**Hand-over after the visit to the state vocational training agency**

The agency will tender for 100 training stations a year over four years. Its colleges teach electronics assembly. They want a six-axis arm on a two-door control cabinet that moves circuit boards between its own table and a line beside it. Students program it from a pendant and from a screen on the station. Among the bids that meet the list, the lowest price wins.

- Payload 6 kg at the flange, with its centre of gravity up to 50 mm beyond the flange and 50 mm off its axis. The colleges own grippers to ISO 9409-1-31.5-4-M5.
- We also supply a tool for bare boards of up to 0.5 kg, which are carried level.
- Pick and place 750 mm from the arm's vertical axis, 800 mm above the floor, with the tool pointing down.
- Repeatability ±0.05 mm.
- With a board, half a turn of the base in 2 s, the station standing free on the floor.
- The station changes rooms. Two people push it through a door of 900 by 2000 mm, and it may weigh 200 kg.
- The rooms have 230 V, 16 A sockets and air at 5 bar. The station is rated at 1500 W.
- Students open the cabinet doors, and drinks and swarf land on the table. Neither hands nor spills may reach mains parts.
- Robot safety to ISO 10218, with a stop on the station and one on the pendant.
- College technicians change any motor on site with hand tools.

The agency's ceiling is 30,000 euros a station, so our works cost should stay under 20,000. We build special machines in small series. Tooling for the whole station may cost 60,000 euros over the contract.

## Design

**What the list asks of six joints**

I start with reach. An upper arm of 425 mm and a forearm of 447 mm, whose axis lies 88 mm above the elbow, give 425 + √(447² + 88²) = 881 mm from shoulder to wrist. The shoulder stands 370 mm above a table 710 mm high, and the cups hang 203 mm below the wrist. At 800 mm above the floor the arm therefore reaches √(881² − 77²) = 877 mm. The 88 mm let the forearm's roll motor lie above the elbow barrel instead of lengthening the forearm.

For the torques I estimate 12 kg for the upper arm, 6.5 for the elbow, 4 for the forearm and 2.5 for the wrist, drives included. Stretched out level, the 6 kg act 1.03 m from the shoulder and ask 61 N·m there. With the links it is about 160 N·m, and about 63 at the elbow. In the wrist the load's lever is √(153² + 50²) = 161 mm, so J4 and J5 hold about 11 N·m. J6 holds 6 × 9.81 × 0.05 = 2.9.

Repeatability decides the reducers. One arc minute of backlash at the shoulder is 0.26 mm at the wrist, so ordinary planetary gearheads are out. I buy sealed strain-wave units with crossed roller bearings. Rated torques are 118, 178, 80, 16, 15 and 5.4 N·m from J1 to J6, so every joint holds its load. J2 is the tightest, at 160 of 178. Its 750 W motor rides on the reducer's output, so it gives 2.39 × 101 = 241 N·m before losses. Gravity puts no torque on J1. It turns about 13 kg·m² of stretched, loaded arm, which its 300 N·m peak accelerates at 23 rad/s².

**A fork that lets the cables through**

A joint can hang on one side of its link or sit in a fork. One-sided, the reducer's bearing takes every side load, and the cables need a hollow reducer with the motor beside it on a belt. I choose forks at shoulder, elbow and wrist. The left ear holds the reducer. The right ear holds a turned aluminium journal with a ball bearing, and the leads pass through its bore. At J2 and J3 the motor then sits on the axis inside the barrel, without a belt.

J1 and J4 have no second ear, so their reducers are hollow, 36 and 19 mm, with belted motors and acetal sleeves for the leads. An outside loop of all the motor leads would sweep the table over 340°; only the thin valve cable runs that way. It slides through the table's opening, where the bare edge of the 3 mm sheet would wear it, so a rubber strip lines that edge. The opening's corners are rounded to 20 mm for the strip to follow. J5 also has a belt, because its motor lies 124.5 mm back in the forearm. J6 is direct. J4's bearing alone carries the forearm. It sees about 40 N·m at rest, and a unit of this size allows 187.

J3 needs a hard stop, or the forearm's plastic covers would meet the upper arm. A C45 pin in the left ear meets a cast lug half a degree past each end of the range. At J3's peak it takes 178 / 0.0575 = 3.1 kN, which bends its 10 mm tip at about 80 MPa. C45 yields above 300, but a blow at speed isn't in this sum.

**Where the tooling money goes**

The six links are sand-cast in A356 and milled. Die-casting dies for parts this size would use up the 60,000 euros early, and milling from solid would spoil the works cost. Sand casting asks for 1.2° of draft from a middle parting plane, walls of mostly 5 to 7 mm and 2 mm of stock on machined faces. Strength isn't the limit: at the upper arm's waist, 136 by 88 mm with 6 mm walls, J2's 433 N·m peak gives about 7 MPa, and A356-T6 bears about 60 in fatigue.

Besides the foundry's patterns I pay for two injection moulds only, for the shoulder and forearm covers in ABS. Each cover fits left and right, so each mould makes 200 pieces a year. The left and right elbow caps differ, so they and the rear cap are sintered in PA12 without tooling. Foam gaskets lie under all of them.

**Picking up a bare board**

Fingers need free board edges, and every board differs. Suction needs two clear spots. Two 12 mm cups at 0.8 bar of vacuum hold 2 × 113 mm² × 0.08 N/mm² = 18 N, against 4.9 N for the heaviest board. An ejector on the forearm makes the vacuum from the room's air, so no pump is needed. The steel tool flange follows the ISO pattern, and the tool comes off with two M4 screws for the cup plate and then four M5.

**Mains under a wet table**

Bolted aluminium profile would need no coating, but a welded frame of S235 tube, 30 × 30 × 2, costs less and doesn't work loose on casters. Under the arm that tube is too soft. J2's peak puts 433 / 0.26 = 1.67 kN on each of two beams 790 mm long. As a central load this bends a 30 mm tube 2.8 mm, and an 80 × 30 × 3 tube 0.17 mm. I use the deep ones, with a 12 mm plate between them.

Locking the doors would protect students only while someone keeps the key. Instead, a welded partition divides the cabinet. The doors open on a store with the air unit and the pendant's spare lead. Drives, filter and contactor hang behind the partition, and are reached only by unscrewing the back panel. A roof under the table's openings slopes 2° toward the store, where the floor has drain holes. The main switch takes a padlock. The drives share their DC bus, so one joint's braking feeds the others.

**Building it and opening it again**

The harness is laid from the base outward as the links go on. At each fork the barrel slides in, reducer and motor follow, and the journal closes the ear. The journal has 0.12 mm of play in its bore, so it lines up with the reducer before it is screwed down.

The J1 motor leaves downward through the table into the store. The J2 and J3 motors come out through the right ear, J4's through a window behind the elbow, J5's from the forearm's left side, and J6's downward with its reducer. The brakes are in the motors, so the arm must be propped first. The station is to come with a stand for this, which isn't in the model yet: an adjustable steel tripod with a padded fork and a strap, rated for 1000 N. The arm is turned to the side and stretched level, and the stand takes the middle of the forearm, 1.1 m above the floor. There it carries 63 / 0.3 = 210 N when J3 is open, and 160 / 0.72 = 220 N when J2 is. If the J2 or J3 motor is dead, the load comes off the flange, and two people let the arm down onto the stand while a third releases that brake at the back panel. They hold up to (160 − 61) / 0.72 = 140 N. For the J4, J5 and J6 motors the brakes of J2 and J3 carry the arm, and the wrist must hang straight down. The stand stays away there, since its fork would cover J5's window.

**Check against the list**

- Payload: met on rated torque at every joint, with my estimated masses.
- Flange: met, with four M5 on a 31.5 mm circle, a 40 mm rim and a 20 mm recess.
- Boards: met at rest if the cups grip near the board's centre, with a margin of 3.7 at 0.5 kg; the grip in a fast half turn is to be tested. The cups suit boards of up to about 0.6 kg; the full 6 kg needs another tool.
- Reach: met, 877 mm against 750.
- Repeatability: to be tested.
- Half turn in 2 s: the controller holds a free-standing station to 150°/s and 450°/s², which gives 1.5 s. Stability is to be tested, also in an emergency stop. I estimate 460 N·m to spare at rest, and J2's peak alone is 433, so full speed needs the four floor anchors. With 6 kg, free standing, the limit falls to 100°/s. No target asks for full speed, so we lock the drives to these limits before delivery, with 100°/s as default. There, at 300°/s², the half turn takes 180/100 + 100/300 = 2.1 s, which misses the target, so for boards the 150°/s must be selected. They also need torque limits, which are missing and still to be worked out.
- Door: met if the station goes through sideways, since it is 897 mm wide over its feet. With the forearm folded down, the station is about 810 mm deep over the switch handle and under 1.6 m high, loose tubes aside.
- Mass: I estimate 155 kg. The cabinet may add 20, which is still inside 200. To be weighed.
- Supply: 230 V and 5 bar are met, by a 16 A breaker and a regulator for 0.5 to 8.5 bar. The motors total 2.2 kW but don't all work at once, so the 1500 W are to be tested.
- Hands: met by partition and roof, whose holes are all filled. The widest opening left into the mains compartment, from below, is 11 mm, and the standard test finger is 12. Spills: to be tested.
- ISO 10218: missed. Stops, enabling switch and a two-channel relay are in place; the guard and its stop button are missing, and the assessment is still to be done.
- Motor changes: to be tested. Every motor has a way out, but at J2 and J3 the leads run through the journal, which then hangs on them beside the motor. The J1 and J4 belts encircle the harness, so changing a belt also means parting connectors.
- Price and tooling: not costed, guard included; both sums must be drawn up against the 20,000 and 60,000 euros before we bid. Sand castings, two moulds, printed caps, the welded frame and one door for both sides serve them.

Some weak spots remain. J2 has no buffer, so past its range casting meets casting. A cracked casting could drop the arm, so the turret needs rubber buffers, at the cost of some range. This need is missed: the energy of a stop from full speed, the rubber that takes it, its hold in the turret's wall and the range that is left have to be worked out. The J3 pin sits in only 7.5 mm of aluminium, and a stop at full torque may mark the hole, so the manual asks for its inspection after every such stop. A run into the pin at speed hits harder still: its energy, and the pin, hole and lug or the buffer that take it, remain to be calculated. The arm can reach its own table and monitor, and only the controller's zones prevent that. A student at the screen could be struck, so automatic running needs a guard round the arm, whose switch cuts the drives, and a stop button outside it, since the station's own sits under the screen. The guard's height and distance, its gap for the boards toward the line, and its way through the door have to be worked out.

The model that follows has neither the J2 buffers nor the guard with its stop button, nor the stand. All three, the J3 stop and the torque limits must be settled before release.

design.py (build123d, millimetres) builds the pieces and their assembly, and ends with product, the parts list, where each made piece names the folder of its shop programs. Its other words: bodies: what moves as one, the first standing still; joins: how the copies of a body hold; joints: a tree, each at 0 in the pose drawn; stops: copies that meet at the end of a range; couples: gears, screws, belts and cables; cables: drawn only; order: each copy with the way it comes from, and how far; show: about six seconds of the product at work; yearly: how many are made in a year; spec: the ratings, loads, sizes and flows of such a product; drives: what moves each axis; tools: tool points with their payload. Part 1 of 6:

FILE: design.py
"""Six-axis arm of 6 kg payload on a two-door control cabinet, with a vacuum tool, a pendant and a monitor.

Every fork has its drive in the left ear (-x) and its hollow journal, which the cables pass, in the right ear (+x).
"""
import math
from functools import cache
from typing import NamedTuple

from build123d import *


# ---------------------------------------------------------------- standards
PITCH = {3: 0.5, 4: 0.7, 5: 0.8, 6: 1.0, 8: 1.25, 10: 1.5, 12: 1.75, 16: 2.0}  # ISO 261 coarse
CLEAR = {3: 3.4, 4: 4.5, 5: 5.5, 6: 6.6, 8: 9.0, 10: 11.0, 12: 13.5}  # ISO 273 medium
COARSE = {3: 3.6}  # ISO 273 coarse
TAP_DRILL = {3: 2.5, 4: 3.3, 5: 4.2, 6: 5.0, 8: 6.8, 10: 8.5, 16: 14.0}
HEAD = {3: 5.5, 4: 7.0, 5: 8.5, 6: 10.0, 8: 13.0, 10: 16.0}  # ISO 4762
COUNTERBORE = {3: 6.0, 4: 8.0, 5: 10.0}
BUTTON_HEAD = {3: (5.7, 1.65), 4: (7.6, 2.2), 5: (9.5, 2.75)}  # ISO 7380
NUT = {4: (7, 3.2), 6: (10, 5.2), 12: (18, 10.8)}  # ISO 4032
THIN_NUT = {6: (10, 3), 12: (18, 6), 16: (24, 8)}  # ISO 4035
LOCK_NUT = (7, 5)  # ISO 10511 M4
RIVET_NUT = (6, 10.5, 6.5)  # M4 with a small countersunk head: body, length, thread
WASHER = {4: (4.3, 9, 0.8), 5: (5.3, 10, 1), 6: (6.4, 12, 1.6), 8: (8.4, 16, 1.6), 10: (10.5, 20, 2), 12: (13, 24, 2.5)}  # ISO 7089
LOCK_WASHER = 0.7  # DIN 6798
CLINCH = {5: (6.4, 8.7, 2), 6: (8.7, 11, 4)}  # shank, body, height
STANDOFF = {3: 4.2, 4: 7.1, 6: 8.7}
TAPPING, TAPPING_PILOT = 2.9, 2.3
GLAND_HOLE, GLAND_PITCH = {12: 12.4, 16: 16.4, 32: 32.5}, 1.5  # EN 60423
DEVICE, DEVICE_HOLE, DEVICE_PITCH = 22, 22.3, 1  # IEC 60947-5-1 push buttons
RUN_OUT = 3  # pitches drilled past a blind thread
LEAD = 0.5  # lead-in chamfer of every pilot and seat
EDGE_BREAK = 0.3  # cut edges that a hand meets are chamfered on the mill, and drawn sharp
SLIP = 0.04  # play of a pilot, taken off the shaft
DOWEL_GRIP = 0.02  # a pressed dowel's seat is reamed so much under size
DOWEL_PLAY, DOWEL_TRAVEL, DOWEL_ROOM = 0.02, 1, 0.5  # of a slip-fit dowel in its slot: across, along, and past its end
RING_PLAY, RING_FLOAT = 0.02, 0.3  # a support bearing's outer ring floats in its seat (G7): across, and along the axis
JOURNAL_PLAY = 0.12  # lets a journal line up with the reducer opposite before it is screwed down
DRAFT = 1.2  # of the castings, which all part on their middle plane x = 0
STOCK = 2  # left on cast faces that are machined
GASKET, COVER_FOAM, GASKET_GAP = 1.0, 1.2, 0.8  # rubber under the steel plates, closed-cell foam under the plastic covers, and what the screws squeeze them to
FIXTURE_HOLE = 5  # holes that hold a casting on the machine, and are plugged afterwards
DISH = 6  # depth of the groove in a barrel's end
SHELL = 3  # wall of the covers
GATE, GATE_LAND = (4, 2), 6  # edge gate of the moulded covers: width and depth; width of the land that it is cut off on
MARK, SHALLOW_MARK = (3, 2.5), 0.6  # zero marks: a hole on each side of a joint's seam, which a two-pin gauge brings into line
SEAL_LAND = 2  # width of the shoulder that a lip seal or an end cap is pressed against

# ---------------------------------------------------------------- axes
CABINET_W, CABINET_D, CABINET_H, CABINET_Z = 850, 745, 620, 90
TABLE_Z = CABINET_Z + CABINET_H
ARM_Y = -131
SHOULDER_H, UPPER_ARM, ELBOW_OFFSET, FOREARM, FLANGE = 370, 425, 88, 447, 103
TOOL_TURN = -24
SEAM, EAR_GAP = 1, 1.5  # between two links' end faces, and between a barrel and its ears


# ---------------------------------------------------------------- drives
class Motor(NamedTuple):
    """AC servo with brake and absolute encoder, to the usual flange sizes."""
    square: float
    corners: float
    flange: float
    stator: float
    brake: float
    cap_d: float
    cap: float
    pilot: float
    circle: float
    screw: int
    bolts: int
    shaft_d: float
    shaft: float
    key: float
    end_screw: int
    socket: float = 0  # off the axis, to leave room for a clip in front of the plug


class Reducer(NamedTuple):
    """Sealed strain-wave unit with crossed roller bearing, its flanges drilled to order. z = 0 is the case's face on the output side."""
    case_d: float
    case: float
    case_circle: float
    case_screw: int
    spigot_d: float
    spigot: float
    cover_d: float
    cover: float
    out_d: float
    out: float
    out_circle: float
    out_screw: int
    cam_d: float
    shaft_d: float
    case_angles: list
    dowel: tuple = ()
    sink: float = 0


class Hub(NamedTuple):
    """The wall of a link that a reducer's output is screwed to."""
    reducer: Reducer
    web: float
    hole: float
    pad: float


class Fork(NamedTuple):
    """A barrel between two ears; half widths are measured from the middle plane."""
    hub: Hub
    radius: float
    barrel: float
    seat: float
    bearing: tuple
    shoulder: float
    journal_bore: float
    journal_flange: float
    seal: float


class Lane(NamedTuple):
    """A line of the arm's harness, and its place across the bundle."""
    d: float
    flat: float  # in the large ties
    clamp: float  # in the clamps
    row: int  # side of the J1 sleeve
    bore: float = 0  # in the J3 journal
    roll: float = 0  # under the J4 motor


class Pulley(NamedTuple):
    teeth: int
    pitch: int
    bore: float
    width: float
    rim: float
    screw: int
    key: float


MOTOR_750 = Motor(80, 106, 8, 70, 30, 54, 18, 70, 90, 5, 4, 19, 35, 6, 6, 10)
MOTOR_400 = Motor(60, 80, 7, 62, 28, 42, 28, 50, 70, 4, 4, 14, 30, 5, 5, 10)
MOTOR_100 = Motor(40, 54, 5, 46, 26, 30, 20, 30, 46, 4, 2, 8, 25, 0, 3)
MOTOR_PILOT, MOTOR_TURN = 2.5, 90  # the turn brings a motor's plug round to its cable
MOTOR_PLUG, PLUG_NOSE = (22, 16, 12), (18, 12, 5)  # on the motor's end, under a cover
CASE_ANGLES, WRIST_CASE_ANGLES, J6_CASE_ANGLES, JOURNAL_ANGLES = [tuple(360 / count * (k + 0.5) for k in range(count)) for count in (12, 8, 6, 4)]
SIZE_32 = Reducer(142, 26, 132, 5, 122, 3, 100, 3, 112, 14, 100, 6, 80, 45, CASE_ANGLES, (8, 16))
SIZE_25 = Reducer(110, 21, 102, 4, 94, 3, 80, 3, 86, 14, 76, 5, 62, 30, CASE_ANGLES, (6, 12))
SIZE_20 = Reducer(90, 21.5, 84, 3, 76, 3, 70, 0, 70, 12, 52, 4, 50, 25, CASE_ANGLES, (4, 8), 3)
SIZE_17 = Reducer(80, 13, 74, 3, 66, 3, 60, 0, 60, 12, 48, 3, 42, 25, WRIST_CASE_ANGLES, (3, 8), 3)
SIZE_14 = Reducer(73, 7, 66, 3, 48, 14, 56, 6, 38, 17, 30, 3, 24, 14, J6_CASE_ANGLES)
RECESS = 3  # depth of an output's pilot
HUB_32, HUB_25, HUB_20, HUB_17 = Hub(SIZE_32, 10, 70, 114), Hub(SIZE_25, 9, 50, 87), Hub(SIZE_20, 6, 36, 60), Hub(SIZE_17, 6, 36, 55)
SHOULDER = Fork(HUB_32, 87, 73, 84, (95, 120, 13), 114, 84, 8, 5)  # bearing 6819
ELBOW = Fork(HUB_25, 71, 63, 74, (70, 90, 10), 87, 62, 6, 5)  # bearing 6814
WRIST = Fork(HUB_17, 49, 35, 44, (45, 58, 7), 54, 37, 5, 3)  # bearing 6809
HUB_DOWEL_ANGLE = 90
CAM_WEB, J6_CAM_WEB, CAM_PLUG = 6, 2, (16, 4)  # what a motor's end screw clamps of the wave generator, and the cap over it
OUTPUT_ANGLES = [90 * k + side * 15 for k in range(4) for side in (-1, 1)]  # in pairs beside the motor's flats
FLANGE_ANGLES = [120, 150, 210, 240, 300, 330]
J1_DRIVER, J1_WHEEL = Pulley(32, 5, 19, 16, 2, 5, 6), Pulley(40, 5, 45, 16, 2, 5, 0)  # HTD 5M
J4_DRIVER, J5_DRIVER, WRIST_WHEEL = Pulley(24, 3, 8, 10, 1.5, 3, 0), Pulley(36, 3, 8, 10, 1.5, 3, 0), Pulley(36, 3, 25, 10, 1.5, 3, 0)  # HTD 3M
TOOTH = {5: (0.57, 3.0, 2.1, 1.7), 3: (0.38, 2.0, 1.2, 1.2)}  # pitch line over the tips, groove width, groove depth, belt's back
J1_CENTRES, J4_CENTRES, J5_CENTRES = 64.7, 31, 124.5  # belts of 310, 153 and 357
SHAFT_FLAT = 0.5
BELT_PLAY = 1  # a belt is so much narrower than its pulleys, whose flanges face each other
J1_HOLLOW, J4_HOLLOW, J1_SLEEVE, J4_SLEEVE = 36, 19, 90, 55
SLEEVE_RIM = 2  # width and depth of the step that traps a cable sleeve on its reducer
J4_GAP, J5_GAP = 2, 1  # between a wrist reducer and its pulley
LINER, LINER_FLANGE, LINER_NOSE, LINER_GRIP = 2, 4, 1.5, 0.1  # in each journal: wall, width of the flange, how far it stands past the nose, press fit
LINER_RADII = (1.5, 3)  # of the lips at nose and flange
CLAMP, CLAMP_SQUEEZE = (54, 10, 6), 0.08  # one half of a harness clamp, and the share by which its channels are smaller than the leads
CLIP, CLIP_AT, CLIP_SCREW, CLIP_TAB, CLIP_THREAD = 8, 6, 10, 2.4, 7  # P-clip on a motor's end: width, place along the lead and of its screw
COUPLER = (12, 36)  # in-line connector, mated
CLAMP_R = {SHOULDER: 54, ELBOW: 41}  # below the axis, on the journal
TIE_W, TIE_T, WRAP = 5, 1.2, 0.5  # ties that draw the harness against a motor, and the rubber round it as squeezed
TIE_AT = {1: 45, 2: 90, 4: 66, 6: 66}  # behind the motor's face
EYE, EYE_HOLE, EYE_Z, EYE_STUD = 11, 8, 6.5, 4  # guides of the outer lines
GROMMET, GROMMET_HOLE, AIR_TUBE = 10, 6.5, 4
J2_LINE, J3_LINE, AIR_LINE = Lane(7, 12.7, 20.6, -1), Lane(6, 6.1, 13.2, 1), Lane(AIR_TUBE, 1, 7, -1, 7.2)
J4_LINE, J5_LINE, J6_LINE = Lane(5, -8.7, -14.2, -1, -2.7), Lane(5, -3.6, -9, 1, 2.5, -2.6), Lane(5, -13.8, -19.4, 1, -7.9, 2.6)
WRIST_LINES = (J6_LINE, J4_LINE, J5_LINE)
J2_TIE_SHIFT, COUPLER_DROP = 7, 9  # of the bundle across the J2 motor, and of the connectors under the J4 motor's axis

# ---------------------------------------------------------------- base
FOOT, FOOT_H, FOOT_R, FOOT_PAD, FOOT_RELIEF = 210, 18, 15, 46, 5
FOOT_BOLTS = [(x * 87.5, y * 87.5) for x in (-1, 1) for y in (-1, 1)]
FOOT_SEAT_Z, FOOT_SEAT_D, FOOT_SEAT_AT = 15, 80, 153.5
FOOT_DOWELS = [(97, -70), (-97, 70)]
DRUM_D, DRUM_H, DRUM_WALL = 204, 207, 6
COLLAR_D, COLLAR_Z, WELL_D = 175, 219, 164
J1_SEAL, WEAR_SLEEVE_H = (176, 190, 7), 10  # the lip runs on a steel sleeve over the collar
DECK_Z, DECK, DECK_PAD = 186, 14, 166
BOX_Z, BOX_END = 110, 165
BOX_ROWS = [(0, 76, 85, 38), (70, 76, 85, 38), (120, 76, 84, 38), (148, 74, 81, 38), (BOX_END + STOCK, 69, 75, 36)]  # y, half width, half height, corner
BOX_WINDOW = (52, 56, 22)
REAR_PLATE, REAR_PLATE_T = (136, 146, 35), 4
REAR_SCREWS = [(x * 61, z) for x in (-1, 1) for z in (-32, 32)] + [(0, 65), (0, -65)]
SOCKET_Y, SOCKET_HOLE, SOCKET_FLANGE = 32, (86, 35), (113, 43)  # of a 16B industrial connector
AIR_INLET = (0, 3)
SOCKET_SCREWS = [(x * 51.5, y * 16) for x in (-1, 1) for y in (-1, 1)]
BATTERY_BOARD, BATTERY_Y, BOARD_T, BOARD_POST = (84, 46, 6), -26, 1.6, 10
BOARD_POSTS = [(x * 37, y * 18) for x in (-1, 1) for y in (-1, 1)]
HOLDER_AT, HOLDER_PEGS, HOLDER_PEG = (-26, -3), [(2.75, 6), (49.23, -6)], 2.64  # of an AA cell holder
BOTTOM_SCREWS = [(x * 90, y * 48) for x in (-1, 1) for y in (-1, 1)]
BOTTOM_D, BOTTOM_EAR, BOTTOM_T, BOTTOM_THREAD = 202, 14, 1.5, 8
J1_POSTS = [(x * 52, y) for x in (-1, 1) for y in (32, 54)]
J1_POST, J1_PLATE_T, J1_BELT_Z = 30, 6, 152
J1_MOTOR_Z = DECK_Z - DECK - J1_POST - J1_PLATE_T
BUFFER_Y, BUFFER_Z, BUFFER_D, BUFFER_H, BUFFER_THREAD, BUFFER_STUD = 116, 192, 24, 34, 16, 20

# ---------------------------------------------------------------- turret, measured from the shoulder axis
SKIRT_Z = DRUM_H + SEAM - SHOULDER_H
SKIRT_BORE = 182  # above the seal
TURRET_HUB_Z = DECK_Z + SIZE_32.case + SIZE_32.out - RECESS - SHOULDER_H
SADDLE_Z, SADDLE_Y, SADDLE_SLOPE, SADDLE_WALL, SADDLE_HOLE = -93, 66, 45, 9, 120  # wall and access hole
END_CAP, END_CAP_SINK = 5, 1.5  # width of the caps in saddle and crotch, and how far they lie under the face
EAR_X, EAR_LOW, EAR_LOW_R, EAR_POCKET = 102, -85, 51, 148
DUCT = (56, -108)  # width and lower end of the cable way in each ear
TURRET_FIXTURE = [(-32, -89), (32, -89)]
LUG = (10, 4, 118)
SHOULDER_COVER = [(EAR_X + GASKET_GAP, 86, EAR_LOW, 50), (114, 83, -80, 48), (127, 75, -62, 43), (135, 64, -32, 41), (138, 54, -14, 44)]  # x, radius, lower centre, lower radius
SHOULDER_COVER_ROOM = [(EAR_X - 1, 83, EAR_LOW, 47), (113, 80, -80, 45), (125, 72.5, -62, 40), (132, 62.5, -32, 38), (135, 52, -14, 41)]
SHOULDER_SCREWS = [(-62, 49), (62, 49), (-60, -54), (60, -54), (0, -122)]
SHOULDER_SCREW_X = 115

# ---------------------------------------------------------------- upper arm, measured from the shoulder axis
UPPER_ROWS = [(20, 62, 80, 18, -3), (60, 62, 66, 18, -12), (110, 63, 52, 18, -17), (160, 68, 44, 18, -14), (210, 75, 43, 18, -6), (260, 85, 43, 18, 4),
              (305, 96, 43, 18, 12), (345, 105, 48, 19, 14), (375, 111, 61, 21, 8), (402, 116, 70.5, 23, 2), (UPPER_ARM, 118, 72.5, 24, 0)]  # z, half width, half depth, corner, centre
UPPER_WALL = 6
SLOT_DEPTH, SLOT_R = 84, 9
CAP_X, CAP_D, CAP_POCKET, CAP_SCREW_X = 98, 146, 125, 103
ARM_LAND = 107.5  # the rim round each cap is cast flat, for the arm to lie on in the mill
EAR_FIXTURE_R, EAR_FIXTURE_ANGLES, BARREL_FIXTURE_ANGLES = 61.5, (240, 300), (0, 180, 270)
CAP_SCREW_R, CAP_SCREW_ANGLES = 64, (20, 160, 270)
CAP_NOTCH = 6  # the two upper screw wells open toward the rim, where they would leave a feather edge

# ---------------------------------------------------------------- elbow housing, measured from the elbow axis
ROLL_Y, REAR_CAP_Y = 141, 12
HOUSING = (61, 58, 40)  # half width, half height, corner
REAR_CAP_ROWS = [(GASKET_GAP, *HOUSING, ELBOW_OFFSET), (18, 60.5, 56, 38, 86), (35, 59.5, 50.5, 33, 80), (52, 57.5, 38, 26, 65), (68, 53, 21, 16, 46)]  # rearward, size, centre
HOUSING_WALL = 5
HOUSING_ROOM = (56, 54, 35)  # 3 clear of the roll motor
BULKHEAD, BULKHEAD_SINK, BULKHEAD_PLAY = (116, 110, 37, 8), 4.4, 0.1
BULKHEAD_SCREWS = [(x * 47, z * 28) for x in (-1, 1) for z in (-1, 1)]
REAR_WINDOW = (37, 29.5, 11, 112)  # the roll motor comes out through it, with its plate and pulley
REAR_CAP_SEAT = 17
REAR_CAP_SCREWS = [(x * 45, z) for x in (-1, 1) for z in (86, 112)]
J4_POSTS, J4_POST, PLATE_T = [(-28, 42), (28, 42)], 44, 4
EARTH_AT = (-121, ELBOW_OFFSET + 2)

# ---------------------------------------------------------------- J3's end stop: a pin in the left ear runs in the barrel's dish, between two lugs; angles are seen from the left
J3_RANGE = (-118, 78)
J3_OVERRUN = 0.5  # degrees from each end of the range to the stop
J3_STOP_ANGLE = 210  # of the pin, midway between two of the reducer's screws
J3_STOP_TIP, J3_STOP_SHANK, J3_STOP_HEAD, J3_STOP_HEAD_T = 10, 12, 14, 1.5  # the reducer's case shuts the head in
J3_STOP_ROOM = 1  # by which a lug's seat is wider in radius than the pin's tip, and between tip and hole plugs
J3_LUG, J3_LUG_PAST, J3_LUG_DRAFT = 22, 14, 7  # side of a lug's foot, degrees from its seat to its middle, and draft

# ---------------------------------------------------------------- forearm, measured from the elbow axis along the roll axis
FOREARM_ROWS = [(ROLL_Y + SEAM - STOCK, 61, 57, 41), (180, 64, 56, 40), (230, 69, 54, 36), (290, 73, 52, 32), (370, 74, 50, 30), (FOREARM, 74, 49.7, 30)]
FOREARM_WALL = 5
CROTCH, CROTCH_WALL, CROTCH_HOLE = FOREARM - 82, 8.5, 64  # wall and access hole
SIDE_COVER_Y, SIDE_SCREW_X = 154, 59
SIDE_SCREWS = [(y, z * h) for y, h in ((167, 27), (231, 42), (330, 41), (419, 40)) for z in (-1, 1)] + [(FOREARM + 44, 0)]
J5_MOTOR_Y = FOREARM - J5_CENTRES
SIDE_WINDOWS = [(225, 84, 60), (J5_MOTOR_Y, 52, 48)]  # middle, length, height
J5_PLATE_SCREWS = [(y * 20, z * 30) for y in (-1, 1) for z in (-1, 1)]
VALVE_Y, VALVE_PAD, VALVE_PAD_Z, VALVE_SCREWS = 322, (36, 64), 53, (-22, 22)
BRACKET_T, VALVE_BRACKET_H, EJECTOR, EJECTOR_Z = 2, 44, (30, 52), 6
EJECTOR_FRONT, EJECTOR_REAR, EJECTOR_FITTING = -34, 56, 22
EJECTOR_SCREWS = [(-20, 34), (20, 34)]
EJECTOR_BUTTONS = [(x, z) for x in (-6, 6) for z in (12, 46)]
FOREARM_CLAMP_Y, AIR_OUTLET_Y, AIR_OUTLET_Z = 282, 205, 53.5

# ---------------------------------------------------------------- wrist and tool, measured from the wrist centre
WRIST_FACE = 66
WRIST_BLOCK, WRIST_DOME = (33.5, 41, 15), (29, 31, 13)  # half width, half depth, corner
WRIST_TOP = 58
WRIST_REBATE, WRIST_REBATE_H, WRIST_REBATE_R = (24, 29), 24, 6  # in the block's four corners
WRIST_CAP_D, WRIST_CAP_RIM, WRIST_CAP_END = 60, 5, 96.5
FLANGE_D, FLANGE_CIRCLE, FLANGE_RECESS, FLANGE_DOWEL, FLANGE_PILOT = 40, 31.5, 20, 5, 14  # ISO 9409-1-31.5-4-M5
FLANGE_T = FLANGE - WRIST_FACE - SIZE_14.case - SIZE_14.out
FLANGE_RECESS_DEPTH, FLANGE_SINK, ADAPTER_SINK, POST_SINK = 6, 8.5, 5.5, 4.3
J6_SEAL = 4
PILOT_H, PILOT_POCKET = 2.5, (7, 4)  # of the flange, and the room in it for the motor's end screw
TOOL_ANGLES, DOWEL_ANGLE = (0, 90, 180, 270), 45
ADAPTER_D, ADAPTER_T, ADAPTER_RIM, ADAPTER_TURN = 58, 9, 5, 45  # the rim centres on the flange's 40 h8
ADAPTER_DIMPLES, ADAPTER_DIMPLE_Z = range(15, 360, 30), -2.5  # round its upper edge
POST_X, TOOL_POST, POST_SCREW, POST_THREAD = 21.5, (10, 10, 22), 17, 9
CUP_PLATE, CUP_PLATE_Z = (54, 7, 28), -152
STEM_HOLE = 6.2
CUP_LEDGE, CUP_X, CUP_Y, CUP_TIP = (16, 5), 15, 20, -203
PLATE_HOLES = [(x, z) for x in (6, 15) for z in (9, 21)]

# ---------------------------------------------------------------- cabinet
TUBE, TUBE_WALL, TUBE_R = 30, 2, 2
PLATE, SHEET, THICK_PLATE = 3, 1.5, 12
INNER_W, INNER_D, INNER_H = CABINET_W - 2 * TUBE, CABINET_D - 2 * TUBE, CABINET_H - PLATE - 2 * TUBE
FRAME_X, FRAME_Y, FRAME_Z = (CABINET_W - TUBE) / 2, (CABINET_D - TUBE) / 2, CABINET_Z + TUBE + INNER_H / 2
CORNERS = [(x * FRAME_X, y * FRAME_Y) for x in (-1, 1) for y in (-1, 1)]
RAIL_Z = (CABINET_Z + TUBE / 2, TABLE_Z - PLATE - TUBE / 2)
SUPPORT, BEAM_H, BEAM_WALL = 230, 80, 3  # the arm's plate, framed by deep tubes
TOP_HOLES, TOP_HOLE_SMALL = [(-370, -338), (-370, 338), (158, ARM_Y), (216, ARM_Y), (125, 239)], 5
OPENING, OPENING_Y, TOP_HOLE, TOP_HOLE_AT, TOP_SLOT, TOP_SLOT_AT = (184, 210), 187, 46, (335, -292), (90, 40), (310, 305)
OPENING_R, EDGING = 20, (5, 1.5)  # corners that a rubber strip can follow; the strip's lip on the table, and its thickness
FOOT_PLATE, FOOT_PLATE_T, CASTERS = 60, 16, [(x * 310, y * 312) for x in (-1, 1) for y in (-1, 1)]
ANCHOR_IN = 32  # from each foot to the hole for an M10 floor anchor
ANCHORS = [(x * (FRAME_X - ANCHOR_IN), y * (FRAME_Y - ANCHOR_IN)) for x in (-1, 1) for y in (-1, 1)]
CASTER_WHEEL, CASTER_W, CASTER_TRAIL = 65, 32, -22
PANEL_DEPTH = 22
DOOR_GAP, HINGE_GAP, DOOR_LIFT = 2, 3.5, 1  # the door's corner swings past the upright with 1.8 to spare
PIN_IN, PIN_DEPTH, PIN_HOLE, DOOR_OPEN = 30, 12, 5, 135
DOOR_W, DOOR_H = (INNER_W - TUBE) / 2 - DOOR_GAP - HINGE_GAP, INNER_H - 2 * DOOR_LIFT - 0.4
DOOR_X, DOOR_Z = TUBE / 2 + DOOR_GAP + DOOR_W / 2, CABINET_Z + TUBE + DOOR_LIFT + DOOR_H / 2
PIN_X, DOOR_STOP_W = INNER_W / 2 - PIN_IN, 90  # the stop reaches out to the latches, so that their tongues are short
LATCH_X, LATCH, LATCH_CUP, LATCH_POCKET, LATCH_TRAVEL = 70, (60, 98), (38, 72), (29, 62), 12
LATCH_STUDS, TONGUE_SCREWS = [(0, -42.5), (0, 42.5)], [(-3.5, 0), (3.5, 0)]
FAN_AT, FAN, FAN_SCREWS = (-190, 240), (120, 38), [(x * 52.5, y * 52.5) for x in (-1, 1) for y in (-1, 1)]
TONGUE_W, TONGUE_T, TONGUE_GAP, TONGUE_RAMP, TONGUE_CATCH = 20, 16, 0.8, 30, 5
FLOOR_STUD_AT, DOOR_STUD_DEPTH, STUD = (0, -200), 16, 16  # earth points
BACK_PANEL, BACK_T, BACK_SCREWS = (820, 605), 2, [(0, x) for x in (-360, -120, 120, 360)]
BACK_FOAM, BACK_GAP, EARTH_STUD_AT = 1.5, 1, (0, -120)  # the back panel's gasket, what it is squeezed to, and the panel's earth point
MAINS_AT, AIR_AT = (-20, 250), (365, 60)  # glands in the welded floor, behind the partition and in front of it
DRAINS, DRAIN_HOLE = [(x, 115) for x in (-300, 0, 200)], 10  # in the floor, under the roof's edge
ISOLATOR, ISOLATOR_AT, PANEL_DEVICES = (48, 55), (200, 205), [(80, 205), (290, 205), (340, 205)]  # guard socket, brake selector, brake release
VENT, VENTS = (70, 4), [(-320 + 80 * i, 180 + 9 * k) for i in range(4) for k in range(6)]

# ---------------------------------------------------------------- controls, shut in by a partition, a roof and the screwed back panel
PARTITION_Y, PARTITION_Z, PARTITION_T, ROOF_Z = 135, 388, 2, 645
PARTITION_GLANDS, MAIN_EARTH_AT = [(0, 130), (0, 80)], (0, -150)
ROOF_CONDUIT, ROOF_GLAND, ROOF_HOLE = (14, 168), (296, 305), 20
ROOF_FALL, ROOF_EAVE, ROOF_END = 2, 10, 369  # degrees toward the front bay, overhang there, and the upstand's back
MOUNT, MOUNT_T, MOUNT_X, MOUNT_POST = (330, 490), 4, 200, 20
MOUNT_SCREWS = [(x * 150, y * 230) for x in (-1, 1) for y in (-1, 1)]
LARGE_DRIVE, SMALL_DRIVE = (55, 160, 150), (42, 160, 135)
LARGE_DRIVES, SMALL_DRIVES = [(-132, 115), (-67, 115)], [(-9 + 50 * k, 115) for k in range(4)]
SUPPLY, SUPPLY_AT, FILTER, FILTER_AT = (60, 125, 110), (-110, -110), (55, 100, 45), (90, -110)
COMPUTER, COMPUTER_AT, BRAKE_MODULE, BRAKE_MODULE_AT = (230, 150, 70), (0, 120), (90, 60, 40), (100, -150)
RESISTOR, RESISTOR_AT = (40, 130, 22), (-10, -130)
LUG_OUT = 8  # from a unit's box to its screws
DIN_RAIL, DIN_AT, DIN_SCREWS = (35, 7.5, 250), (0, -45), [(-115, 0), (115, 0)]  # EN 60715 top hat
BREAKER, CONTACTOR, SAFETY_RELAY, PROTECTOR, TERMINALS = (36, 82, 70), (45, 78, 86), (45, 100, 112), (22.5, 90, 98), (52, 56, 42)
DIN_PLACES = (-88, -45, 2.5, 79, 39)

# ---------------------------------------------------------------- air unit, on the partition's front behind the right door
REGULATOR, REGULATOR_AT, REGULATOR_POST = (50, 44, 48), (265, 0), 10
REGULATOR_SCREWS, AIR_AXIS = [(x * 18, 34) for x in (-1, 1)], 26
BOWL, SHUT_OFF, AIR_FITTING = (38, 80), 34, 12
DRAIN_TUBE_AT = (REGULATOR_AT[0], PARTITION_Y + PARTITION_T - REGULATOR_POST - AIR_AXIS)

# ---------------------------------------------------------------- monitor
MAST, MAST_H, MAST_X, MAST_Y = 40, 376, 230, 330
MONITOR, MONITOR_Z, MONITOR_FRONT, MONITOR_PIVOTS = (2 * MAST_X - MAST, 324, 45), 1259, 315, (1124, 1154)
MAST_BRACKET, MAST_BRACKET_T = (30, 80), 6
MAST_PAD = (60, 55)
DISPLAY, DISPLAY_BODY, DISPLAY_Y, VESA = (376, 222), (360, 206), 36, [(x * 50, y * 50) for x in (-1, 1) for y in (-1, 1)]  # VESA 100
BUTTON_Y, ROCKER_X, BUTTON_X, STOP_X, USB_X, ROCKER_HOLE = -119, -141, (-85, -28, 29), 88, 146, (22, 30)
MONITOR_SCREWS, MONITOR_GLAND = [(x * 170, y) for x in (-1, 1) for y in (-1, 1)], (150, -130)

# ---------------------------------------------------------------- pendant, measured from the middle of its face
PENDANT_AT, PENDANT_TILT, PENDANT_TURN = (-300, -71, TABLE_Z + 69), 16, 2
PENDANT, PENDANT_HEAD, PENDANT_WALL, PENDANT_SEAM = (242, 158, 35, 20), (0, 34, 112), 2.5, 12
SCREEN, SCREEN_AT, SCREEN_DEPTH, SCREEN_MODULE = (158, 114), (-4, 1), 4, (168, 121, 6)
SCREEN_SCREWS = [(SCREEN_AT[0] + x * 76, SCREEN_AT[1] + y * 50) for x in (-1, 1) for y in (-1, 1)]
KEY, KEY_BOARD, KEY_BOARD_NOTCH = (14, 10.5), (228, 148, 14), (24, 66)
KEYS = [(x, 3 + 17 * k) for x in (-101, 95) for k in range(-3, 4)] + [(-68 + 18 * k, -67) for k in range(6)]
PENDANT_SCREWS, HEAD_SCREW = [(-106, 66), (108, 58), (-106, -63), (106, -63)], (66, 101)
KEY_PLUG, MODE_PLUG = (-4, 44), (44, 48)
KEY_POSTS = [(x, y) for x in (-108, 104) for y in (-22, 24)] + [(-48, -69), (2, -69)]
PENDANT_STOP, PENDANT_KEY, PENDANT_GRIP, PENDANT_GLAND = (90, 85), (44, 85), (-90, 40), (-46, -20.5)
HUMP, HUMP_FOOT = (136, 124), (108, 92)
PENDANT_LEG_AT, PENDANT_LEG, LEG_GAP = (95, 91), (28, 20), 0.6  # under the stop button
PENDANT_PORTS, BEND_GUARD = [(85, -20), (97, -20)], 52


# ---------------------------------------------------------------- planes, outlines and features
FORWARD = Plane((0, 0, 0), (1, 0, 0), (0, -1, 0))
REARWARD = Plane((0, 0, 0), (-1, 0, 0), (0, 1, 0))
DOWNWARD = Plane((0, 0, 0), (1, 0, 0), (0, 0, -1))
LEFT, RIGHT = -1, 1
UP = (Align.CENTER, Align.CENTER, Align.MIN)


def side(hand, x=0, y=0, z=0):
    """The plane that looks out of the left or right side, x from the middle; its own y points up."""
    return Plane((hand * x, y, z), (0, hand, 0), (hand, 0, 0))


def moved(plane, x=0, y=0, z=0):
    return Plane(plane.from_local_coords((x, y, z)), plane.x_dir, plane.z_dir)


def flipped(plane):
    return Plane(plane.origin, -plane.x_dir, -plane.z_dir)


def spun(plane, angle):
    return Plane(plane.origin, plane.x_dir.rotate(Axis((0, 0, 0), plane.z_dir), angle), plane.z_dir)


def ring(circle, angles):
    return [(circle / 2 * math.cos(math.radians(a)), circle / 2 * math.sin(math.radians(a))) for a in angles]


def spots(plane, points, z=0):
    return [moved(plane, x, y, z).location for x, y in points]


def under(plane, points, z=0):
    """The same places, looking the other way."""
    return [flipped(moved(plane, x, y, z)).location for x, y in points]


def radial(plane, radius, angle, z=0):
    """The plane that looks outward from a drum about the plane's z; its own y runs round the drum."""
    way = spun(plane, angle)
    return Plane(way.from_local_coords((radius, 0, z)), plane.z_dir, way.x_dir)


def lean(length):
    return abs(length) * math.tan(math.radians(DRAFT))


def rod(plane, d, start, end, d_end=None):
    if d_end is None:
        return Solid.make_cylinder(d / 2, end - start, plane.offset(start))
    return Solid.make_cone(d / 2, d_end / 2, end - start, plane.offset(start))


def slab(plane, width, height, start, end, corner=0):
    face = Face.make_rect(width, height)
    face = face.fillet_2d(corner, face.vertices()) if corner else face
    return Solid.extrude(plane.offset(start) * face, plane.z_dir * (end - start))


def turned(profile, plane=Plane.XY):
    """The solid of a closed (radius, height) profile."""
    return plane * Solid.revolve(Face(Wire.make_polygon([(r, 0, z) for r, z in profile])), 360, Axis.Z)


def barrel(radius, half, end=None):
    """A drum along x with the given radius at `half` from the middle, drafted both ways."""
    end, top = end or half, radius + lean(half)
    return turned([(0, -end), (top - lean(end), -end), (top, 0), (top - lean(end), end), (0, end)], side(RIGHT))


def section(half_x, half_y, corner, centre=0):
    """A link's section: round corners, and two faces that lean from the middle plane."""
    y = half_y - lean(half_x)
    face = Face(Wire.make_polygon([(0, centre + half_y), (-half_x, centre + y), (-half_x, centre - y), (0, centre - half_y), (half_x, centre - y), (half_x, centre + y)]))
    return face.fillet_2d(corner, [v for v in face.vertices() if abs(v.X) > 1])


def limb(rows, plane=Plane.XY, wall=0, head=False):
    """The loft through rows (place, half width, half depth, corner, centre); with wall, the room inside; with head, its end is a barrel about x."""
    faces = [section(a - wall, b - wall, r - wall, *centre) for _, a, b, r, *centre in rows]
    body = Solid.make_loft([Plane.XY.offset(row[0]) * face.outer_wire() for row, face in zip(rows, faces)])
    if head:
        half = faces[-1].split(Plane.XZ, Keep.BOTTOM)
        body = body.fuse(Pos(0, 0, rows[-1][0]) * Solid.revolve(half, 180, Axis.X))
    return plane * body


def egg(radius, low, low_radius):
    """The outline round a circle at the origin and a smaller one at y = low."""
    s = (radius - low_radius) / -low
    c = math.sqrt(1 - s * s)
    (ax, ay), (bx, by) = (radius * c, -radius * s), (low_radius * c, low - low_radius * s)
    return Wire([Edge.make_three_point_arc((ax, ay), (0, radius), (-ax, ay)), Edge.make_line((-ax, ay), (-bx, by)),
                 Edge.make_three_point_arc((-bx, by), (0, low - low_radius), (bx, by)), Edge.make_line((bx, by), (ax, ay))])


def pod(rows, ruled=False):
    return Solid.make_loft([side(RIGHT, x) * egg(*size) for x, *size in rows], ruled)


def cut(*tools):
    add(tools, mode=Mode.SUBTRACT)


def bored(plane, d, depth):
    """A seat sunk in the plane, with its lead-in."""
    return turned([(0, 1), (d / 2 + LEAD, 1), (d / 2 + LEAD, 0), (d / 2, -LEAD), (d / 2, -depth), (0, -depth)], plane)


def drilled(plane, points, d, depth, above=0.5):
    return [rod(moved(plane, x, y), d, -depth, above) for x, y in points]


def tapped(plane, points, size, depth, blind=True):
    """Threads at their major diameter; under a blind one the drill runs on."""
    if not blind:
        return drilled(plane, points, size, depth)
    core, floor = TAP_DRILL[size] / 2, -depth - RUN_OUT * PITCH[size]
    return [turned([(0, 0.5), (size / 2, 0.5), (size / 2, -depth), (core, -depth), (core, floor), (0, floor)], moved(plane, x, y)) for x, y in points]


def motor_holes(motor):
    return ring(motor.circle, [45 + 360 / motor.bolts * k for k in range(motor.bolts)])


def case_holes(reducer, angles=None):
    return ring(reducer.case_circle, angles or reducer.case_angles)


def output_holes(reducer):
    return ring(reducer.out_circle, FLANGE_ANGLES if reducer is SIZE_14 else OUTPUT_ANGLES)


def dowel_hole(reducer):
    return ring(reducer.out_circle, [HUB_DOWEL_ANGLE])


def dowel_slot(hub):
    """Outline and depth of the blind slot that shuts the dowel in. It points at the axis: the pilot centres the link, and the dowel only clocks it."""
    d, length = hub.reducer.dowel
    with BuildSketch() as slot:
        with Locations(dowel_hole(hub.reducer)):
            SlotCenterToCenter(DOWEL_TRAVEL, d + DOWEL_PLAY, HUB_DOWEL_ANGLE)
    return slot.sketch.wire(), length / 2 + DOWEL_ROOM


def marks(*planes, depth=MARK[1]):
    return [rod(plane, MARK[0], -depth, 1.5) for plane in planes]


def eye_thread(plane, blind=True):
    return tapped(plane, [(0, 0)], 3, EYE_STUD + 1, blind)[0]


def hub_cuts(plane, hub, motor=None, sleeve=False):
    """Pilot, centre hole, screw holes, dowel slot and the seat of the screws' heads, below a link's end face; then the motor's threads, or the step for a cable sleeve."""
    unit, floor, inner = hub.reducer, plane.offset(-RECESS), -RECESS - hub.web
    tools = [bored(plane, unit.out_d, RECESS), bored(floor, hub.hole, hub.web + 1), rod(plane, hub.pad, inner - STOCK - 1, inner)]
    tools += drilled(floor, output_holes(unit), CLEAR[unit.out_screw], hub.web + 1)
    outline, depth = dowel_slot(hub)
    tools.append(Solid.extrude(floor * Face(outline), -plane.z_dir * depth))
    tools += [bored(floor, hub.hole + 2 * SLEEVE_RIM, SLEEVE_RIM)] if sleeve else []
    return tools + (tapped(floor, motor_holes(motor), motor.screw, hub.web + 1, blind=False) if motor else [])


def barrel_cuts(fork, motor=None):
    """Both ends of a barrel: the hub on the left, the bearing's seat on the right."""
    _, outer, width = fork.bearing
    right = side(RIGHT, fork.barrel)
    faces = [rod(side(hand, fork.barrel), 2 * fork.radius + 6, 0, STOCK + 1) for hand in (LEFT, RIGHT)]
    return faces + hub_cuts(side(LEFT, fork.barrel), fork.hub, motor) + [bored(right, outer + RING_PLAY, width + RING_FLOAT), rod(right, fork.shoulder, -width - 5, 0)]


def dishes(fork):
    """A cast groove round each end of a barrel, which evens out its walls."""
    out, floor = fork.radius - 6, fork.barrel - DISH
    inner = fork.bearing[1] / 2 + 5
    return [turned([(inner + 1, floor), (out - 1, floor), (out, fork.barrel + STOCK + 1), (inner, fork.barrel + STOCK + 1)], side(hand)) for hand in (LEFT, RIGHT)]


def dish_circle(fork):
    return fork.radius - 1 + fork.bearing[1] / 2


def barrel_fixture(fork):
    return ring(dish_circle(fork), BARREL_FIXTURE_ANGLES)


def fixture_holes(points, z=0):
    return drilled(side(RIGHT, 120, z=z), points, FIXTURE_HOLE, 240)


def barrel_room(fork, wall):
    """The cored room of a barrel, with the mouths that are bored afterwards."""
    web, collar = fork.barrel - RECESS - fork.hub.web - STOCK, fork.barrel - fork.bearing[2] - 4
    return [rod(side(RIGHT), 2 * (fork.radius - wall), -web, collar), rod(side(LEFT), fork.hub.hole - 2 * STOCK, 0, fork.barrel + STOCK),
            rod(side(RIGHT), fork.shoulder - 2 * STOCK, 0, fork.barrel + STOCK)]


def ear_throat(fork):
    """The bore that is left behind a seal."""
    return fork.hub.reducer.out_d + 2 * SEAL_LAND


def ear_cuts(fork, y=0, z=0):
    """In both ears: the inner face, the bore, and the threads for the reducer's case and for the journal. The left bore ends in the seal's shoulder."""
    unit, gap, tools = fork.hub.reducer, fork.barrel + EAR_GAP, []
    for hand, angles, depth in ((LEFT, unit.case_angles, unit.spigot + fork.seal), (RIGHT, JOURNAL_ANGLES, fork.seat - gap + 1)):
        seat, wall = side(hand, fork.seat, y, z), fork.seat - gap
        tools += [rod(seat, 2 * fork.radius + 2, -wall - STOCK - 1, -wall), rod(seat, ear_throat(fork), -wall - 1, 0), bored(seat, unit.spigot_d, depth)]
        tools += tapped(seat, case_holes(unit, angles), unit.case_screw, wall + 2, blind=False)
    return tools


def ear_stock(fork, z=0):
    """What is cast on the ears' inner faces, to be machined off."""
    return [rod(side(hand, fork.barrel + EAR_GAP, z=z), 2 * fork.radius - 2, -STOCK, 0.5) for hand in (LEFT, RIGHT)]


def ear_bores(fork, y=0, z=0):
    return rod(side(RIGHT, 0, y, z), ear_throat(fork) - 2 * STOCK, -fork.seat - STOCK, fork.seat + STOCK)


def cap_seat(plane, d, wall):
    """The bore of an end cap, sunk in the plane, and the throat behind its shoulder."""
    return [rod(plane, d, -END_CAP_SINK - END_CAP, 0.5), rod(plane, d - 2 * SEAL_LAND, -wall - 0.5, 0)]


def rim_gasket(cover, plane):
    """The gasket under a cover: the cover's own rim laid flat, with a tab under each boss that stands free."""
    faces = [plane.to_local_coords(f) for f in cover.faces().filter_by(plane) if abs(plane.to_local_coords(f.center()).Z) < 0.01]
    *bosses, rim = sorted(faces, key=lambda f: f.area)
    with BuildPart() as gasket:
        extrude(rim, COVER_FOAM, dir=(0, 0, 1))
        for boss in bosses:
            extrude(boss, COVER_FOAM, dir=(0, 0, 1))
            root, foot = boss.center(), rim.closest_points(boss.center())[0]
            way = (foot - root).normalized()
            start, end = root + way * (boss.bounding_box().size.X / 2 - 1.5), foot + way
            add(slab(Plane((start + end) / 2, way, (0, 0, 1)), (end - start).length, 5, 0, COVER_FOAM))
    return gasket.part


# ---------------------------------------------------------------- base casting
BOX_PLANE = moved(REARWARD, y=BOX_Z)
REAR_FACE = BOX_PLANE.offset(BOX_END)
BASE_MARK = side(RIGHT, DRUM_D / 2, z=DRUM_H - 7)


@cache
def base_skin():
    foot = FOOT / 2
    with BuildPart() as skin:
        with BuildSketch(Plane.XZ):
            Polygon((-foot, -STOCK), (0, -STOCK - lean(foot)), (foot, -STOCK), (foot, FOOT_H - 1), (0, FOOT_H - 1 + lean(foot)), (-foot, FOOT_H - 1), align=None)
        extrude(amount=FOOT, both=True)
        add(Solid.extrude(Pos(0, 0, -10) * section(foot, foot + 1, FOOT_R), (0, 0, 40)), mode=Mode.INTERSECT)
        with BuildSketch(Plane.XZ):
            with BuildLine():
                Polyline((DRUM_D / 2, FOOT_H + 8), (DRUM_D / 2, DRUM_H), (0, DRUM_H), (0, 5), (DRUM_D / 2 + 2.5, 5), (DRUM_D / 2 + 2.5, FOOT_H - 2))
                RadiusArc((DRUM_D / 2 + 2.5, FOOT_H - 2), (DRUM_D / 2, FOOT_H + 8), 21.25)
            make_face()
        revolve(axis=Axis.Z)
        add(turned([(0, DRUM_H), (DRUM_D / 2, DRUM_H), (DRUM_D / 2, DRUM_H + STOCK), (COLLAR_D / 2 + STOCK, DRUM_H + STOCK + 3),
                    (COLLAR_D / 2 + STOCK, COLLAR_Z + STOCK), (0, COLLAR_Z + STOCK)]))
        add(limb(BOX_ROWS, BOX_PLANE))
    return skin.part

@cache
def base_window():
    return Solid.extrude(REAR_FACE.offset(-20) * section(*BOX_WINDOW), (0, 50, 0))


@cache
def base_room():
    inner, under_deck = DRUM_D - 2 * DRUM_WALL, DECK_Z - DECK - STOCK
    with BuildPart() as room:
        add(limb(BOX_ROWS, BOX_PLANE, DRUM_WALL))
        cut(slab(BOX_PLANE, 200, 200, BOX_END - 12, BOX_END + 10), rod(Plane.XY, DRUM_D, under_deck, DRUM_H), rod(moved(Plane.XY, y=BUFFER_Y), 30, BUFFER_Z - BUFFER_STUD, 200))
        add([rod(Plane.XY, inner, -8, under_deck), rod(Plane.XY, SIZE_32.cover_d - 2 * STOCK, 100, DRUM_H), base_window()])
        add(turned([(0, DECK_Z + STOCK), (inner / 2, DECK_Z + STOCK), (inner / 2, DRUM_H - 6), (WELL_D / 2, DRUM_H - 4), (WELL_D / 2, COLLAR_Z + STOCK), (0, COLLAR_Z + STOCK)]))
    return room.part


def make_base():
    deck, relief, under = Plane.XY.offset(DECK_Z), FOOT - 2 * FOOT_PAD, DECK_Z - DECK
    with BuildPart() as base:
        add(base_skin())
        cut(base_room())
        # foot: four pads, the bolts' seats, dowel holes and the bottom plate's threads
        cut(slab(DOWNWARD, 2 * FOOT, 2 * FOOT, 0, 10))
        cut(slab(DOWNWARD, relief, 2 * FOOT, -FOOT_RELIEF, 1), slab(DOWNWARD, 2 * FOOT, relief, -FOOT_RELIEF, 1), rod(DOWNWARD, DRUM_D, -FOOT_RELIEF, 1))
        cut(*drilled(Plane.XY.offset(FOOT_SEAT_Z + 6), ring(2 * FOOT_SEAT_AT, (45, 135, 225, 315)), FOOT_SEAT_D, 6, 0))
        cut(*drilled(Plane.XY.offset(FOOT_H), FOOT_BOLTS, CLEAR[10], FOOT_H + 1), *drilled(DOWNWARD, [(x, -y) for x, y in FOOT_DOWELS], 6, FOOT_H + 3))
        cut(*tapped(DOWNWARD.offset(-FOOT_RELIEF), BOTTOM_SCREWS, 4, BOTTOM_THREAD))
        # top: the seal's collar, and the deck that carries the reducer and the motor's posts
        top = COLLAR_D / 2
        cut(turned([(top, DRUM_H), (top + 20, DRUM_H), (top + 20, COLLAR_Z + 5), (0, COLLAR_Z + 5), (0, COLLAR_Z), (top - 1, COLLAR_Z), (top, COLLAR_Z - 1)]))
        cut(rod(deck, WELL_D - 4, 0, 5), bored(deck, SIZE_32.cover_d, DECK + 1), rod(Plane.XY, DECK_PAD, under - 5, under))
        cut(*tapped(deck, case_holes(SIZE_32), SIZE_32.case_screw, DECK + 1, blind=False), *tapped(deck, J1_POSTS, 6, DECK + 1, blind=False))
        cut(*drilled(Plane.XY.offset(BUFFER_Z), [(0, BUFFER_Y)], BUFFER_D + 1, 0, 6), *tapped(Plane.XY.offset(BUFFER_Z), [(0, BUFFER_Y)], BUFFER_THREAD, BUFFER_STUD + 1, blind=False))
        # rear face
        cut(slab(REAR_FACE, 200, 200, 0, 10), *tapped(REAR_FACE, REAR_SCREWS, 4, 12.5, blind=False), *marks(BASE_MARK))
    return base.part


# ---------------------------------------------------------------- turret casting
TURRET_HUB = DOWNWARD.offset(-TURRET_HUB_Z)
EAR_SEAT = (SHOULDER.radius + 2, EAR_LOW, EAR_LOW_R + 2)
SADDLE = Plane.XY.offset(SADDLE_Z)
TURRET_MARKS = [side(RIGHT, DRUM_D / 2, z=SKIRT_Z + 7), radial(side(RIGHT), SHOULDER.radius, 90, SHOULDER.barrel + 6)]


@cache
def turret_skin():
    ear, out = SHOULDER.radius + lean(SHOULDER.barrel), EAR_X + STOCK
    low, drop = EAR_LOW_R + lean(EAR_X), lean(out)
    with BuildPart() as skin:
        add(rod(Plane.XY, DRUM_D - 0.2, SKIRT_Z - STOCK, -60))
        add(pod([(-out, ear - drop, EAR_LOW, low - drop), (0, ear, EAR_LOW, low), (out, ear - drop, EAR_LOW, low - drop)], ruled=True))
        with BuildSketch(Plane.XY.offset(SKIRT_Z + 4)):  # the stop lug
            root, tip, reach = LUG
            Polygon((-root, 4 - DRUM_D / 2), (-tip, -reach), (tip, -reach), (root, 4 - DRUM_D / 2), align=None)
        extrude(amount=36)
    return skin.part


@cache
def turret_gap():
    """The room between the ears, down to the saddle and its two slopes."""
    half, run = SHOULDER.barrel + EAR_GAP, 60
    fall = run * math.tan(math.radians(SADDLE_SLOPE))

    def outline(x):
        g = lean(half - abs(x))
        right = [(SADDLE_Y - 0.4 * g, SADDLE_Z - g), (SADDLE_Y + run + g, SADDLE_Z - fall - 2.4 * g), (SADDLE_Y + run + g, 105 + g)]
        return side(RIGHT, x) * Wire.make_polygon(right + [(-y, z) for y, z in right[::-1]])
    return Solid.make_loft([outline(x) for x in (-half, 0, half)], ruled=True)


@cache
def turret_room():
    floor, out = TURRET_HUB_Z + RECESS + HUB_32.web + STOCK, EAR_X + STOCK
    width, low = DUCT
    with BuildPart() as room:
        add(rod(Plane.XY, DRUM_D - 14, floor, SADDLE_Z - SADDLE_WALL))
        with BuildSketch(Plane.YZ):
            reach = SADDLE_Y - 5
            Polygon((-reach, SADDLE_Z - SADDLE_WALL), (-reach - 50, SADDLE_Z - SADDLE_WALL - 50), (reach + 50, SADDLE_Z - SADDLE_WALL - 50), (reach, SADDLE_Z - SADDLE_WALL), align=None)
        extrude(amount=DRUM_D, both=True, mode=Mode.INTERSECT)
        for hand in (LEFT, RIGHT):
            add([rod(side(hand), EAR_POCKET, SHOULDER.seat + STOCK, out), slab(side(hand, z=low / 2), width, -low, SHOULDER.seat + STOCK, out, 10),
                 slab(side(hand, z=low), width - 12, 36, 70, 92, 8) - slab(side(hand, z=low + 20), width, 28, 60, SHOULDER.seat + STOCK)])
            add(drilled(side(hand, out), TURRET_FIXTURE, 14, out - SHOULDER.seat - STOCK, 0))
            cut(rod(side(hand, z=SHOULDER_SCREWS[-1][1]), 14, 84, out))
        add(turret_gap())
        cut(*ear_stock(SHOULDER))
        add([ear_bores(SHOULDER), rod(Plane.XY, SADDLE_HOLE - 2 * (SEAL_LAND + STOCK), floor + 5, SADDLE_Z + 3)])
        add([rod(Plane.XY, HUB_32.hole - 2 * STOCK, SKIRT_Z, floor + 1), rod(Plane.XY, SKIRT_BORE - 2 * STOCK, SKIRT_Z - STOCK, TURRET_HUB_Z - STOCK)])
    return room.part


def make_turret():
    with BuildPart() as turret:
        add(turret_skin())
        cut(turret_room())
        skirt = DOWNWARD.offset(-SKIRT_Z)
        cut(rod(skirt, DRUM_D + 10, 0, 10), bored(skirt, *J1_SEAL[1:]), rod(skirt, SKIRT_BORE, SKIRT_Z - TURRET_HUB_Z, 0))
        cut(*hub_cuts(TURRET_HUB, HUB_32, sleeve=True), *cap_seat(SADDLE, SADDLE_HOLE, SADDLE_WALL))
        for hand in (LEFT, RIGHT):
            face = side(hand, EAR_X)
            cut(Solid.extrude(face * Face(egg(*EAR_SEAT)), (hand * 5, 0, 0)), rod(side(hand, SHOULDER.seat), SIZE_32.case_d + 2, 0, STOCK + 1))
            cut(*tapped(face, SHOULDER_SCREWS, 4, 11))
        cut(*ear_cuts(SHOULDER), *fixture_holes(TURRET_FIXTURE), *marks(*TURRET_MARKS))
    return turret.part


# ---------------------------------------------------------------- upper arm casting
CAP_SCREWS = ring(2 * CAP_SCREW_R, CAP_SCREW_ANGLES)
EAR_FIXTURE = ring(2 * EAR_FIXTURE_R, EAR_FIXTURE_ANGLES)
UPPER_MARKS = [radial(side(RIGHT), SHOULDER.radius, 90, SHOULDER.barrel - 4), radial(side(RIGHT, z=UPPER_ARM), ELBOW.radius, 0, ELBOW.barrel + 6)]
UPPER_EYE = radial(side(RIGHT, z=UPPER_ARM), ELBOW.radius, 0, 85)
J3_STOP_X, J3_STOP_BORE = ELBOW.seat - J3_STOP_HEAD_T - DOWEL_ROOM, J3_STOP_HEAD + 1
J3_STOP_EAR = J3_STOP_X - ELBOW.barrel - EAR_GAP
J3_STOP = moved(side(LEFT, J3_STOP_X, z=UPPER_ARM), *ring(dish_circle(ELBOW), [J3_STOP_ANGLE])[0])


@cache
def upper_arm_form(wall=0):
    """The arm's outside, with its elbow caps on."""
    return limb(UPPER_ROWS, wall=wall, head=True)


@cache
def upper_arm_skin():
    with BuildPart() as skin:
        add([upper_arm_form(), barrel(SHOULDER.radius, SHOULDER.barrel, SHOULDER.barrel + STOCK)])
        cut(*[rod(side(hand, z=UPPER_ARM), CAP_D - 3, CAP_X + STOCK, 130, CAP_D - 1) for hand in (LEFT, RIGHT)], *dishes(SHOULDER))
        cut(*[slab(side(hand, ARM_LAND, z=UPPER_ARM), 300, 300, 0, 20) for hand in (LEFT, RIGHT)])
    return skin.part


@cache
def upper_arm_gap():
    half, high = ELBOW.barrel + EAR_GAP, 90
    return Solid.make_loft([side(RIGHT, x, z=UPPER_ARM + (high - SLOT_DEPTH) / 2) * Wire.make_rect(190 + 2 * g, high + SLOT_DEPTH + 2 * g)
                            for x, g in ((-half, -SLOT_R), (-half + 0.3 * SLOT_R, -0.3 * SLOT_R), (-half + SLOT_R, 0), (0, lean(half)),
                                         (half - SLOT_R, 0), (half - 0.3 * SLOT_R, -0.3 * SLOT_R), (half, -SLOT_R))], ruled=True)


@cache
def upper_arm_room():
    seat, wide = ELBOW.seat + STOCK, CAP_X - UPPER_WALL
    with BuildPart() as room:
        add(limb(UPPER_ROWS[:-2], wall=UPPER_WALL))
        add(slab(Plane.XY, 2 * wide, 200, 0, UPPER_ARM - 68), mode=Mode.INTERSECT)
        add(slab(Plane.XY, 2 * wide, 58, UPPER_ARM - 74, UPPER_ARM - 30))
        cut(slab(side(RIGHT, z=UPPER_ARM), 200, 2 * (SLOT_DEPTH + 9), -seat, seat), slab(side(LEFT), 200, 130, 50, 80), slab(side(RIGHT), 200, 130, 50, 80))
        for hand in (LEFT, RIGHT):
            ear, depth = side(hand, CAP_X + STOCK, z=UPPER_ARM), CAP_X + STOCK - seat
            add([rod(ear, CAP_POCKET, -depth, 0), *drilled(ear, EAR_FIXTURE, 14, depth, 0)])
            cut(*drilled(ear, CAP_SCREWS, 12, depth + 1))
        add(barrel_room(SHOULDER, UPPER_WALL))
        add(upper_arm_gap())
        cut(*ear_stock(ELBOW, UPPER_ARM))
        add(ear_bores(ELBOW, z=UPPER_ARM))
    return room.part


def make_upper_arm():
    with BuildPart() as arm:
        add(upper_arm_skin())
        cut(upper_arm_room())
        cut(*barrel_cuts(SHOULDER, MOTOR_750))
        for hand in (LEFT, RIGHT):
            face = side(hand, CAP_X, z=UPPER_ARM)
            cut(rod(face, CAP_D, 0, 30), rod(side(hand, ELBOW.seat, z=UPPER_ARM), SIZE_25.case_d + 2, 0, STOCK + 1))
            cut(*tapped(face, CAP_SCREWS, 4, 9))
        cut(*ear_cuts(ELBOW, z=UPPER_ARM), *fixture_holes(EAR_FIXTURE, UPPER_ARM), *fixture_holes(barrel_fixture(SHOULDER)))
        cut(rod(J3_STOP, J3_STOP_BORE, 0, CAP_X - J3_STOP_X + 1), rod(J3_STOP, J3_STOP_SHANK, -J3_STOP_EAR - 1, 0))
        cut(*marks(*UPPER_MARKS), eye_thread(UPPER_EYE))
    return arm.part


# ---------------------------------------------------------------- elbow housing casting
ROLL_FACE = moved(FORWARD, y=ELBOW_OFFSET, z=ROLL_Y)
REAR_CAP_FACE = REARWARD.offset(-REAR_CAP_Y)
REAR_CAP_Z = ELBOW.radius + 3.5
HOUSING_MARKS = [radial(side(RIGHT), ELBOW.radius, 0, ELBOW.barrel - 4), side(RIGHT, HOUSING[0], 13 - ROLL_Y, ELBOW_OFFSET)]
HOUSING_EYE = moved(Plane.XY, 17, -26, ELBOW_OFFSET + HOUSING[1] - lean(14))
J3_SEAT_PAST = J3_OVERRUN - math.degrees(2 * J3_STOP_ROOM / dish_circle(ELBOW))
J3_SEAT_ANGLES = {way: J3_STOP_ANGLE + end + way * J3_SEAT_PAST for way, end in zip((-1, 1), J3_RANGE)}
J3_SEAT_D, J3_SEAT_DEPTH = J3_STOP_TIP + 2 * J3_STOP_ROOM, DISH - J3_STOP_ROOM


@cache
def housing_window():
    *size, centre = REAR_WINDOW
    return Solid.extrude(REAR_CAP_FACE.offset(-12) * section(*size, centre), (0, 34, 0))


@cache
def housing_skin():
    with BuildPart() as skin:
        add(Solid.extrude(ROLL_FACE.offset(STOCK) * section(*HOUSING), (0, ROLL_Y + 10, 0)))
        back = [(x, STOCK - REAR_CAP_Y + lean(70 - abs(x))) for x in (-70, 0, 70)]
        with BuildSketch(Plane.XY):
            Polygon(*back, (70, 100), (-70, 100), align=None)
        extrude(amount=200, mode=Mode.SUBTRACT)
        add(barrel(ELBOW.radius, ELBOW.barrel, ELBOW.barrel + STOCK))
        cut(*dishes(ELBOW))
        for way, angle in J3_SEAT_ANGLES.items():  # the stop's lugs
            with BuildSketch(spun(side(LEFT, ELBOW.barrel - DISH), angle + way * J3_LUG_PAST)):
                with Locations((dish_circle(ELBOW) / 2, 0)):
                    Rectangle(J3_LUG, J3_LUG)
            extrude(amount=DISH + STOCK, taper=J3_LUG_DRAFT)
    return skin.part


@cache
def housing_room():
    with BuildPart() as room:
        add(Solid.extrude(ROLL_FACE.offset(STOCK) * section(*HOUSING_ROOM), (0, ROLL_Y + STOCK - REAR_CAP_Y - 9, 0)))
        cut(*[slab(moved(ROLL_FACE, x + math.copysign(8, x), z), 29, 13, -24, 5, 6) for x, z in BULKHEAD_SCREWS])
        cut(*[rod(side(hand), 2 * ELBOW.radius + 2, 49, 70) for hand in (LEFT, RIGHT)])
        add([*barrel_room(ELBOW, HOUSING_WALL), housing_window()])
    return room.part
